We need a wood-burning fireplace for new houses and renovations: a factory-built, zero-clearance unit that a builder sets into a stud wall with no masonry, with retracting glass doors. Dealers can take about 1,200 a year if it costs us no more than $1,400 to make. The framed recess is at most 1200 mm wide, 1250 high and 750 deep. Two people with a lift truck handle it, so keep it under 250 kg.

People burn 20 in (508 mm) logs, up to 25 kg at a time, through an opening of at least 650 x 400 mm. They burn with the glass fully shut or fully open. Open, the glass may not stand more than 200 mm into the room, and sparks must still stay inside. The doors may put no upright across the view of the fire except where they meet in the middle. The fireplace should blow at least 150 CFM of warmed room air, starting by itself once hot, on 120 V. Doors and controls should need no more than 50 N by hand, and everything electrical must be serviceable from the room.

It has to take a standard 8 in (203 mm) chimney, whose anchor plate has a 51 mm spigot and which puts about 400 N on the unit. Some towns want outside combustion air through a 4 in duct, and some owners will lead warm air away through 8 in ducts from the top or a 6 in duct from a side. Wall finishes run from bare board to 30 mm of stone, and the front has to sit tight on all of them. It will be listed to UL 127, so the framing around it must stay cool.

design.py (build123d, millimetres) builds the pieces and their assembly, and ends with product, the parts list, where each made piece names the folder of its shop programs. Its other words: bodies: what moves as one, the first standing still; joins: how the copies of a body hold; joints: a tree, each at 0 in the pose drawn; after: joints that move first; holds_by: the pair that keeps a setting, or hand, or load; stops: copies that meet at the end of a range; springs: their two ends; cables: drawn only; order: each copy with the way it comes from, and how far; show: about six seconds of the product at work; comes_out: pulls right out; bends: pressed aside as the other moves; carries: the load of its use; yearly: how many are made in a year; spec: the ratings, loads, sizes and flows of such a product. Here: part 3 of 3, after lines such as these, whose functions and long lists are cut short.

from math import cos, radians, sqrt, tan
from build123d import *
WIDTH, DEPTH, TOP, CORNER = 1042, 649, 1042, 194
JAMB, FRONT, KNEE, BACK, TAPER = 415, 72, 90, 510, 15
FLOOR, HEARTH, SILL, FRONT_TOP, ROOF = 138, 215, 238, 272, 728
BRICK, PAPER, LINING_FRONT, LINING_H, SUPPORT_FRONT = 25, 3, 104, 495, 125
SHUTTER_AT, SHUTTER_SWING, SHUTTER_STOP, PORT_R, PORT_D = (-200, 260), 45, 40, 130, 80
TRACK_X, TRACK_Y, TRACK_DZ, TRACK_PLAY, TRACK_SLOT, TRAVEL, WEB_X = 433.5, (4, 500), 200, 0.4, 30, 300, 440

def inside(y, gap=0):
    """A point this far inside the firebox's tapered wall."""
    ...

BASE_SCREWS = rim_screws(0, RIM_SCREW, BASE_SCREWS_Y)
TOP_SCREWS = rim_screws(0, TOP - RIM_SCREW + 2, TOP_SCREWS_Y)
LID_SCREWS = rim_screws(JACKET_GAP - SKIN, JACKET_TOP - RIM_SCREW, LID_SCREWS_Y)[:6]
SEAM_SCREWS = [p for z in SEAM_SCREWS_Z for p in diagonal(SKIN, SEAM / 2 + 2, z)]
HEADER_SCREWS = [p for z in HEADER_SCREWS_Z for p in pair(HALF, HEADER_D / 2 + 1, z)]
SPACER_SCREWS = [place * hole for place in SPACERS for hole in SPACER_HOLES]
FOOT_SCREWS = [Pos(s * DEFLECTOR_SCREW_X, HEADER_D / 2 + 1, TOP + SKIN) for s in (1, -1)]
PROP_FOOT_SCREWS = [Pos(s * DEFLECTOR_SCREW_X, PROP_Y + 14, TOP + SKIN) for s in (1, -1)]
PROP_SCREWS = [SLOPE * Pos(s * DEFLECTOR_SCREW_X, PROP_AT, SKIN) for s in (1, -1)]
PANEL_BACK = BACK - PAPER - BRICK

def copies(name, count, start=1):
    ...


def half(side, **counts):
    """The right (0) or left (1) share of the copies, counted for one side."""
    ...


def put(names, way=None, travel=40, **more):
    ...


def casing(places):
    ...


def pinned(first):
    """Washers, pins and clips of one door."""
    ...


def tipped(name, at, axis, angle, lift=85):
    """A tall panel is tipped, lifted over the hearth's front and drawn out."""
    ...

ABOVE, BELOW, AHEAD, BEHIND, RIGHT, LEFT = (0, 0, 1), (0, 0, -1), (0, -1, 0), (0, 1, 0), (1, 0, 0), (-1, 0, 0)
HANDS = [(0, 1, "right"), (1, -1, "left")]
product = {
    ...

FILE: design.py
    "order": [
        put("Base-1"), put(half(0, Foot_stud=4, Small_stud=5), BELOW, 20),
        {"group": "jacket", "steps": [put("Jacket-1"), put(copies("Spring anchor", 4), AHEAD, 150), put("Supply grommet-2", LEFT, 10)]},
        put("@jacket", ABOVE),

        {"group": "controls", "steps": [
            put("Control box-1"), put(["Small stud-6", *copies("Strip standoff", 2)], BEHIND),
            put(["Terminal strip-1", "Earth tag-1"], AHEAD, 100), put(["Small nut-6", *copies("Strip screw", 2)], AHEAD, 100),
            put("Fuse holder-1", AHEAD, 50), put("Fuse nut-1", path=[[0, 45, 0], [0, 0, -80]]),
            put(["Switch body-1", "Switch rocker-1"], AHEAD), put(["Speed control-1", "Speed spindle-1"], path=[[0, 25, 0], [0, 0, -80]]),
            put("Speed nut-1", AHEAD), put("Speed knob-1", AHEAD), put("Cord grip-1", RIGHT), put("Box grommet-1", BEHIND),
            put("Box cover-1", AHEAD), put(copies("Cover screw", 2), AHEAD)]},
        put("@controls", ABOVE, 100), put(["Blower-1", "Cable clip-1"], ABOVE), put(copies("Small nut", 5), ABOVE),
        {"group": "damper rod", "steps": [put("Damper shaft-1"), put("Damper lever-1", AHEAD)]},
        {"group": "firebox", "steps": [
            put("Firebox floor-1"), put("Firebox wall-1", ABOVE, 150), put("Sill-1", AHEAD, 100), put("Firebox roof-1", ABOVE),
            put(copies("Weld nut", 2, 5), ABOVE), put("Spark lip-1", AHEAD, 100), put("Hood-1", ABOVE),
            put(copies("Hood cheek", 2), ABOVE, 200), put("Flue collar-1", ABOVE), put("Damper bracket-1", ABOVE),
            put("Side frame-1", RIGHT), put("Inlet frame-1", LEFT), put("Air collar-1", LEFT),
            put("Stop screw-1", AHEAD), put(["Stop nut-1", "Friction spring-1"], BEHIND), put("Damper washer-1", BEHIND), put("@damper rod", AHEAD, 450),
            put("Cross pin-1", ABOVE), put("Damper plate-1", ABOVE, 150),  # the firebox is painted after this weld
            put(["Stop screw-2", "Thermostat-1"], BELOW), put(copies("Thermostat screw", 2), BELOW), put("Stop nut-2", path=[[0, 0, 160], [0, -250, 0]]),
            put("Air shutter-1", BELOW), put("Friction spring-2", BELOW), put("Shutter pivot-1", BELOW), put("Shutter nut-1", path=[[0, 0, 160], [0, -250, 0]]),
            put("Air box-1", BELOW, 100), put(copies("Air box screw", 4), BELOW, 100),
            *[put([f"Roller-{n}", f"Roller axle-{n}"], path=[[0, 4, 0], [0, 0, 3.5 if n % 2 else -3.5], [30 if n < 5 else -30, 0, 0]]) for n in range(1, 9)],
            *[step for i, s, hand in HANDS for step in (put(f"Carriage-{i + 1}", (s, 0, 0)), put(half(i, Roller_nut=4), (s, 0, 0)))]]},
        put("@firebox", ABOVE, 1000), put(copies("Foot nut", 4), path=[[0, 0, 40], [0, -400, 0]]),

        put("Wall blanket-1", ABOVE, 1000), put("Jacket lid-1", ABOVE, 150), *casing(LID_SCREWS),
        put("Flue wrap-1", ABOVE, 110), put("Flue sleeve-1", ABOVE, 110), put("Blanket-1", ABOVE, 150),
        put("Back wall-1", ABOVE, 1100), put(["Right wall-1", "Left wall-1"], ABOVE, 1100), *casing(SEAM_SCREWS), *casing(BASE_SCREWS),
        put("Supply grommet-1", RIGHT), put("Top-1", ABOVE), *casing(TOP_SCREWS),

        put([*copies("Spacer", 2), "Deflector prop-1"], ABOVE), *casing(SPACER_SCREWS + PROP_FOOT_SCREWS),
        put("Deflector-1", ABOVE), *casing(FOOT_SCREWS + PROP_SCREWS), put("Header-1", AHEAD), *casing(HEADER_SCREWS),
        tipped("Back paper-1", [0, BACK - PAPER, FLOOR], RIGHT, 55, 150), put("Hearth blanket-1", path=[[0, 0, 140], [0, -600, 0]]),
        {"group": "hearth", "steps": [put("Hearth support-1"), put(copies("Weld nut", 4), BELOW, 90)]}, put("@hearth", path=[[0, 0, 140], [0, -600, 0]]),
        put("Front panel-1", path=[[0, 20, 0], [0, 0, 140], [0, -170, 0]]), tipped("Back panel-1", [0, PANEL_BACK, HEARTH], RIGHT, 55),
        *[tipped(f"Side {kind}-{i + 1}", [s * inside(PANEL_BACK, PAPER + BRICK)[0], 0, HEARTH], [0, s, 0], -55) for i, s, hand in HANDS for kind in ("paper", "panel")],
        put(["Floor panel-1"], path=[[0, 0, 70], [0, -600, 0]]),
        put(copies("Andiron", 2), path=[[0, 0, 70], [0, -300, 0]]), put(copies("Andiron bolt", 4), path=[[0, 0, 200], [0, -300, 0]]),
        put(copies("Panel keeper", 2), BELOW), put(copies("Keeper bolt", 2), BELOW),
        put("Screen clip-1", ABOVE), put(half(0, Clip_screw=2, Catch_button=2), ABOVE), put(half(0, Clip_nut=2, Button_nut=2), BELOW),
        *[step for i, s, hand in HANDS for step in (
            {"group": f"{hand} screen", "steps": [put(f"Screen frame-{i + 1}"), put(f"Screen mesh-{i + 1}", BEHIND), put(f"Screen handle-{i + 1}", AHEAD)]},
            put(f"@{hand} screen", AHEAD, 100), *pinned(5 + 2 * i))],
        *[step for i, s, hand in HANDS[::-1] for step in (
            {"group": f"{hand} door", "steps": [
                put(f"Door frame-{i + 1}"), put(half(i, Glazing_rim=2), BEHIND), put(half(i, Hinge_lug=2, Door_stop=1), BEHIND),
                *[put("Cover strip-1", AHEAD)] * (s > 0),
                put(half(i, Handle_spacer=2), AHEAD), put(f"Handle-{i + 1}", AHEAD), put(f"Door catch-{i + 1}", BEHIND), put(half(i, Handle_screw=2), BEHIND),
                {"group": f"{hand} glass", "steps": [put(f"Pane-{i + 1}"), put(f"Gasket-{i + 1}", (s, 0, 0), 400)]},  # folded on
                put(f"@{hand} glass", BEHIND, 60), put(half(i, Glass_retainer=2), BEHIND, 60), put(half(i, Glazing_screw=8), BEHIND)]},
            put(f"@{hand} door", AHEAD, 100), *pinned(1 + 2 * i))],
        {"group": "outlet", "steps": [put("Upper grille-1"), put("Louvre-1", BEHIND, 60)]},
        {"group": "inlet", "steps": [put("Lower grille-1"), put(copies("Grille rib", 2), BEHIND, 60)]},
        {"group": "faceplate", "steps": [
            put("Faceplate-1"), put(copies("Face cheek", 2), BEHIND), put(copies("Face return", 2), BEHIND, 60),
            put("@outlet", AHEAD, 70), put("@inlet", AHEAD, 70), put(copies("Grille washer", 2), BEHIND, 25), put(copies("Grille washer", 2, 3), BELOW, 25),
            *[put([f"{name}-{i + 1}", f"{name}-{i + 3}"], (way * s, 0, 0), 22)
              for i, s, hand in HANDS for name, way in (("Grille screw", 1), ("Disc spring", -1), ("Grille nut", -1))]]},
        put("@faceplate", AHEAD, 110),
        put(copies("Face spring", 2), LEFT, 25), put(copies("Face spring", 2, 3), RIGHT, 25),  # stretched and hooked with both grilles tipped forward
    ],
    "show": [
        {"move": {"outlet": 90, "right swing": 90}, "seconds": 1},
        {"move": {"damper": 90, "left swing": 90, "right track": TRAVEL}, "seconds": 1},
        {"move": {"outlet": 0, "left track": TRAVEL, "grille": 90}, "seconds": 1},
        {"move": {"right mesh": 90, "left mesh": 90, "air": SHUTTER_SWING}, "seconds": 1.5},
        {"move": {"right mesh": 0, "left mesh": 0, "bypass": 20, "speed": 180}, "seconds": 1},
        {"move": {"grille": 0}, "seconds": 0.7},
    ],
    "carries": [{"on": ["Floor panel-1"], "newtons": 250}, {"on": ["Flue collar-1"], "newtons": 400}],  # logs, chimney
    "spec": {"size": [WIDTH, 714, 1110], "grams": 225000, "volts": 120, "watts": 75},
}
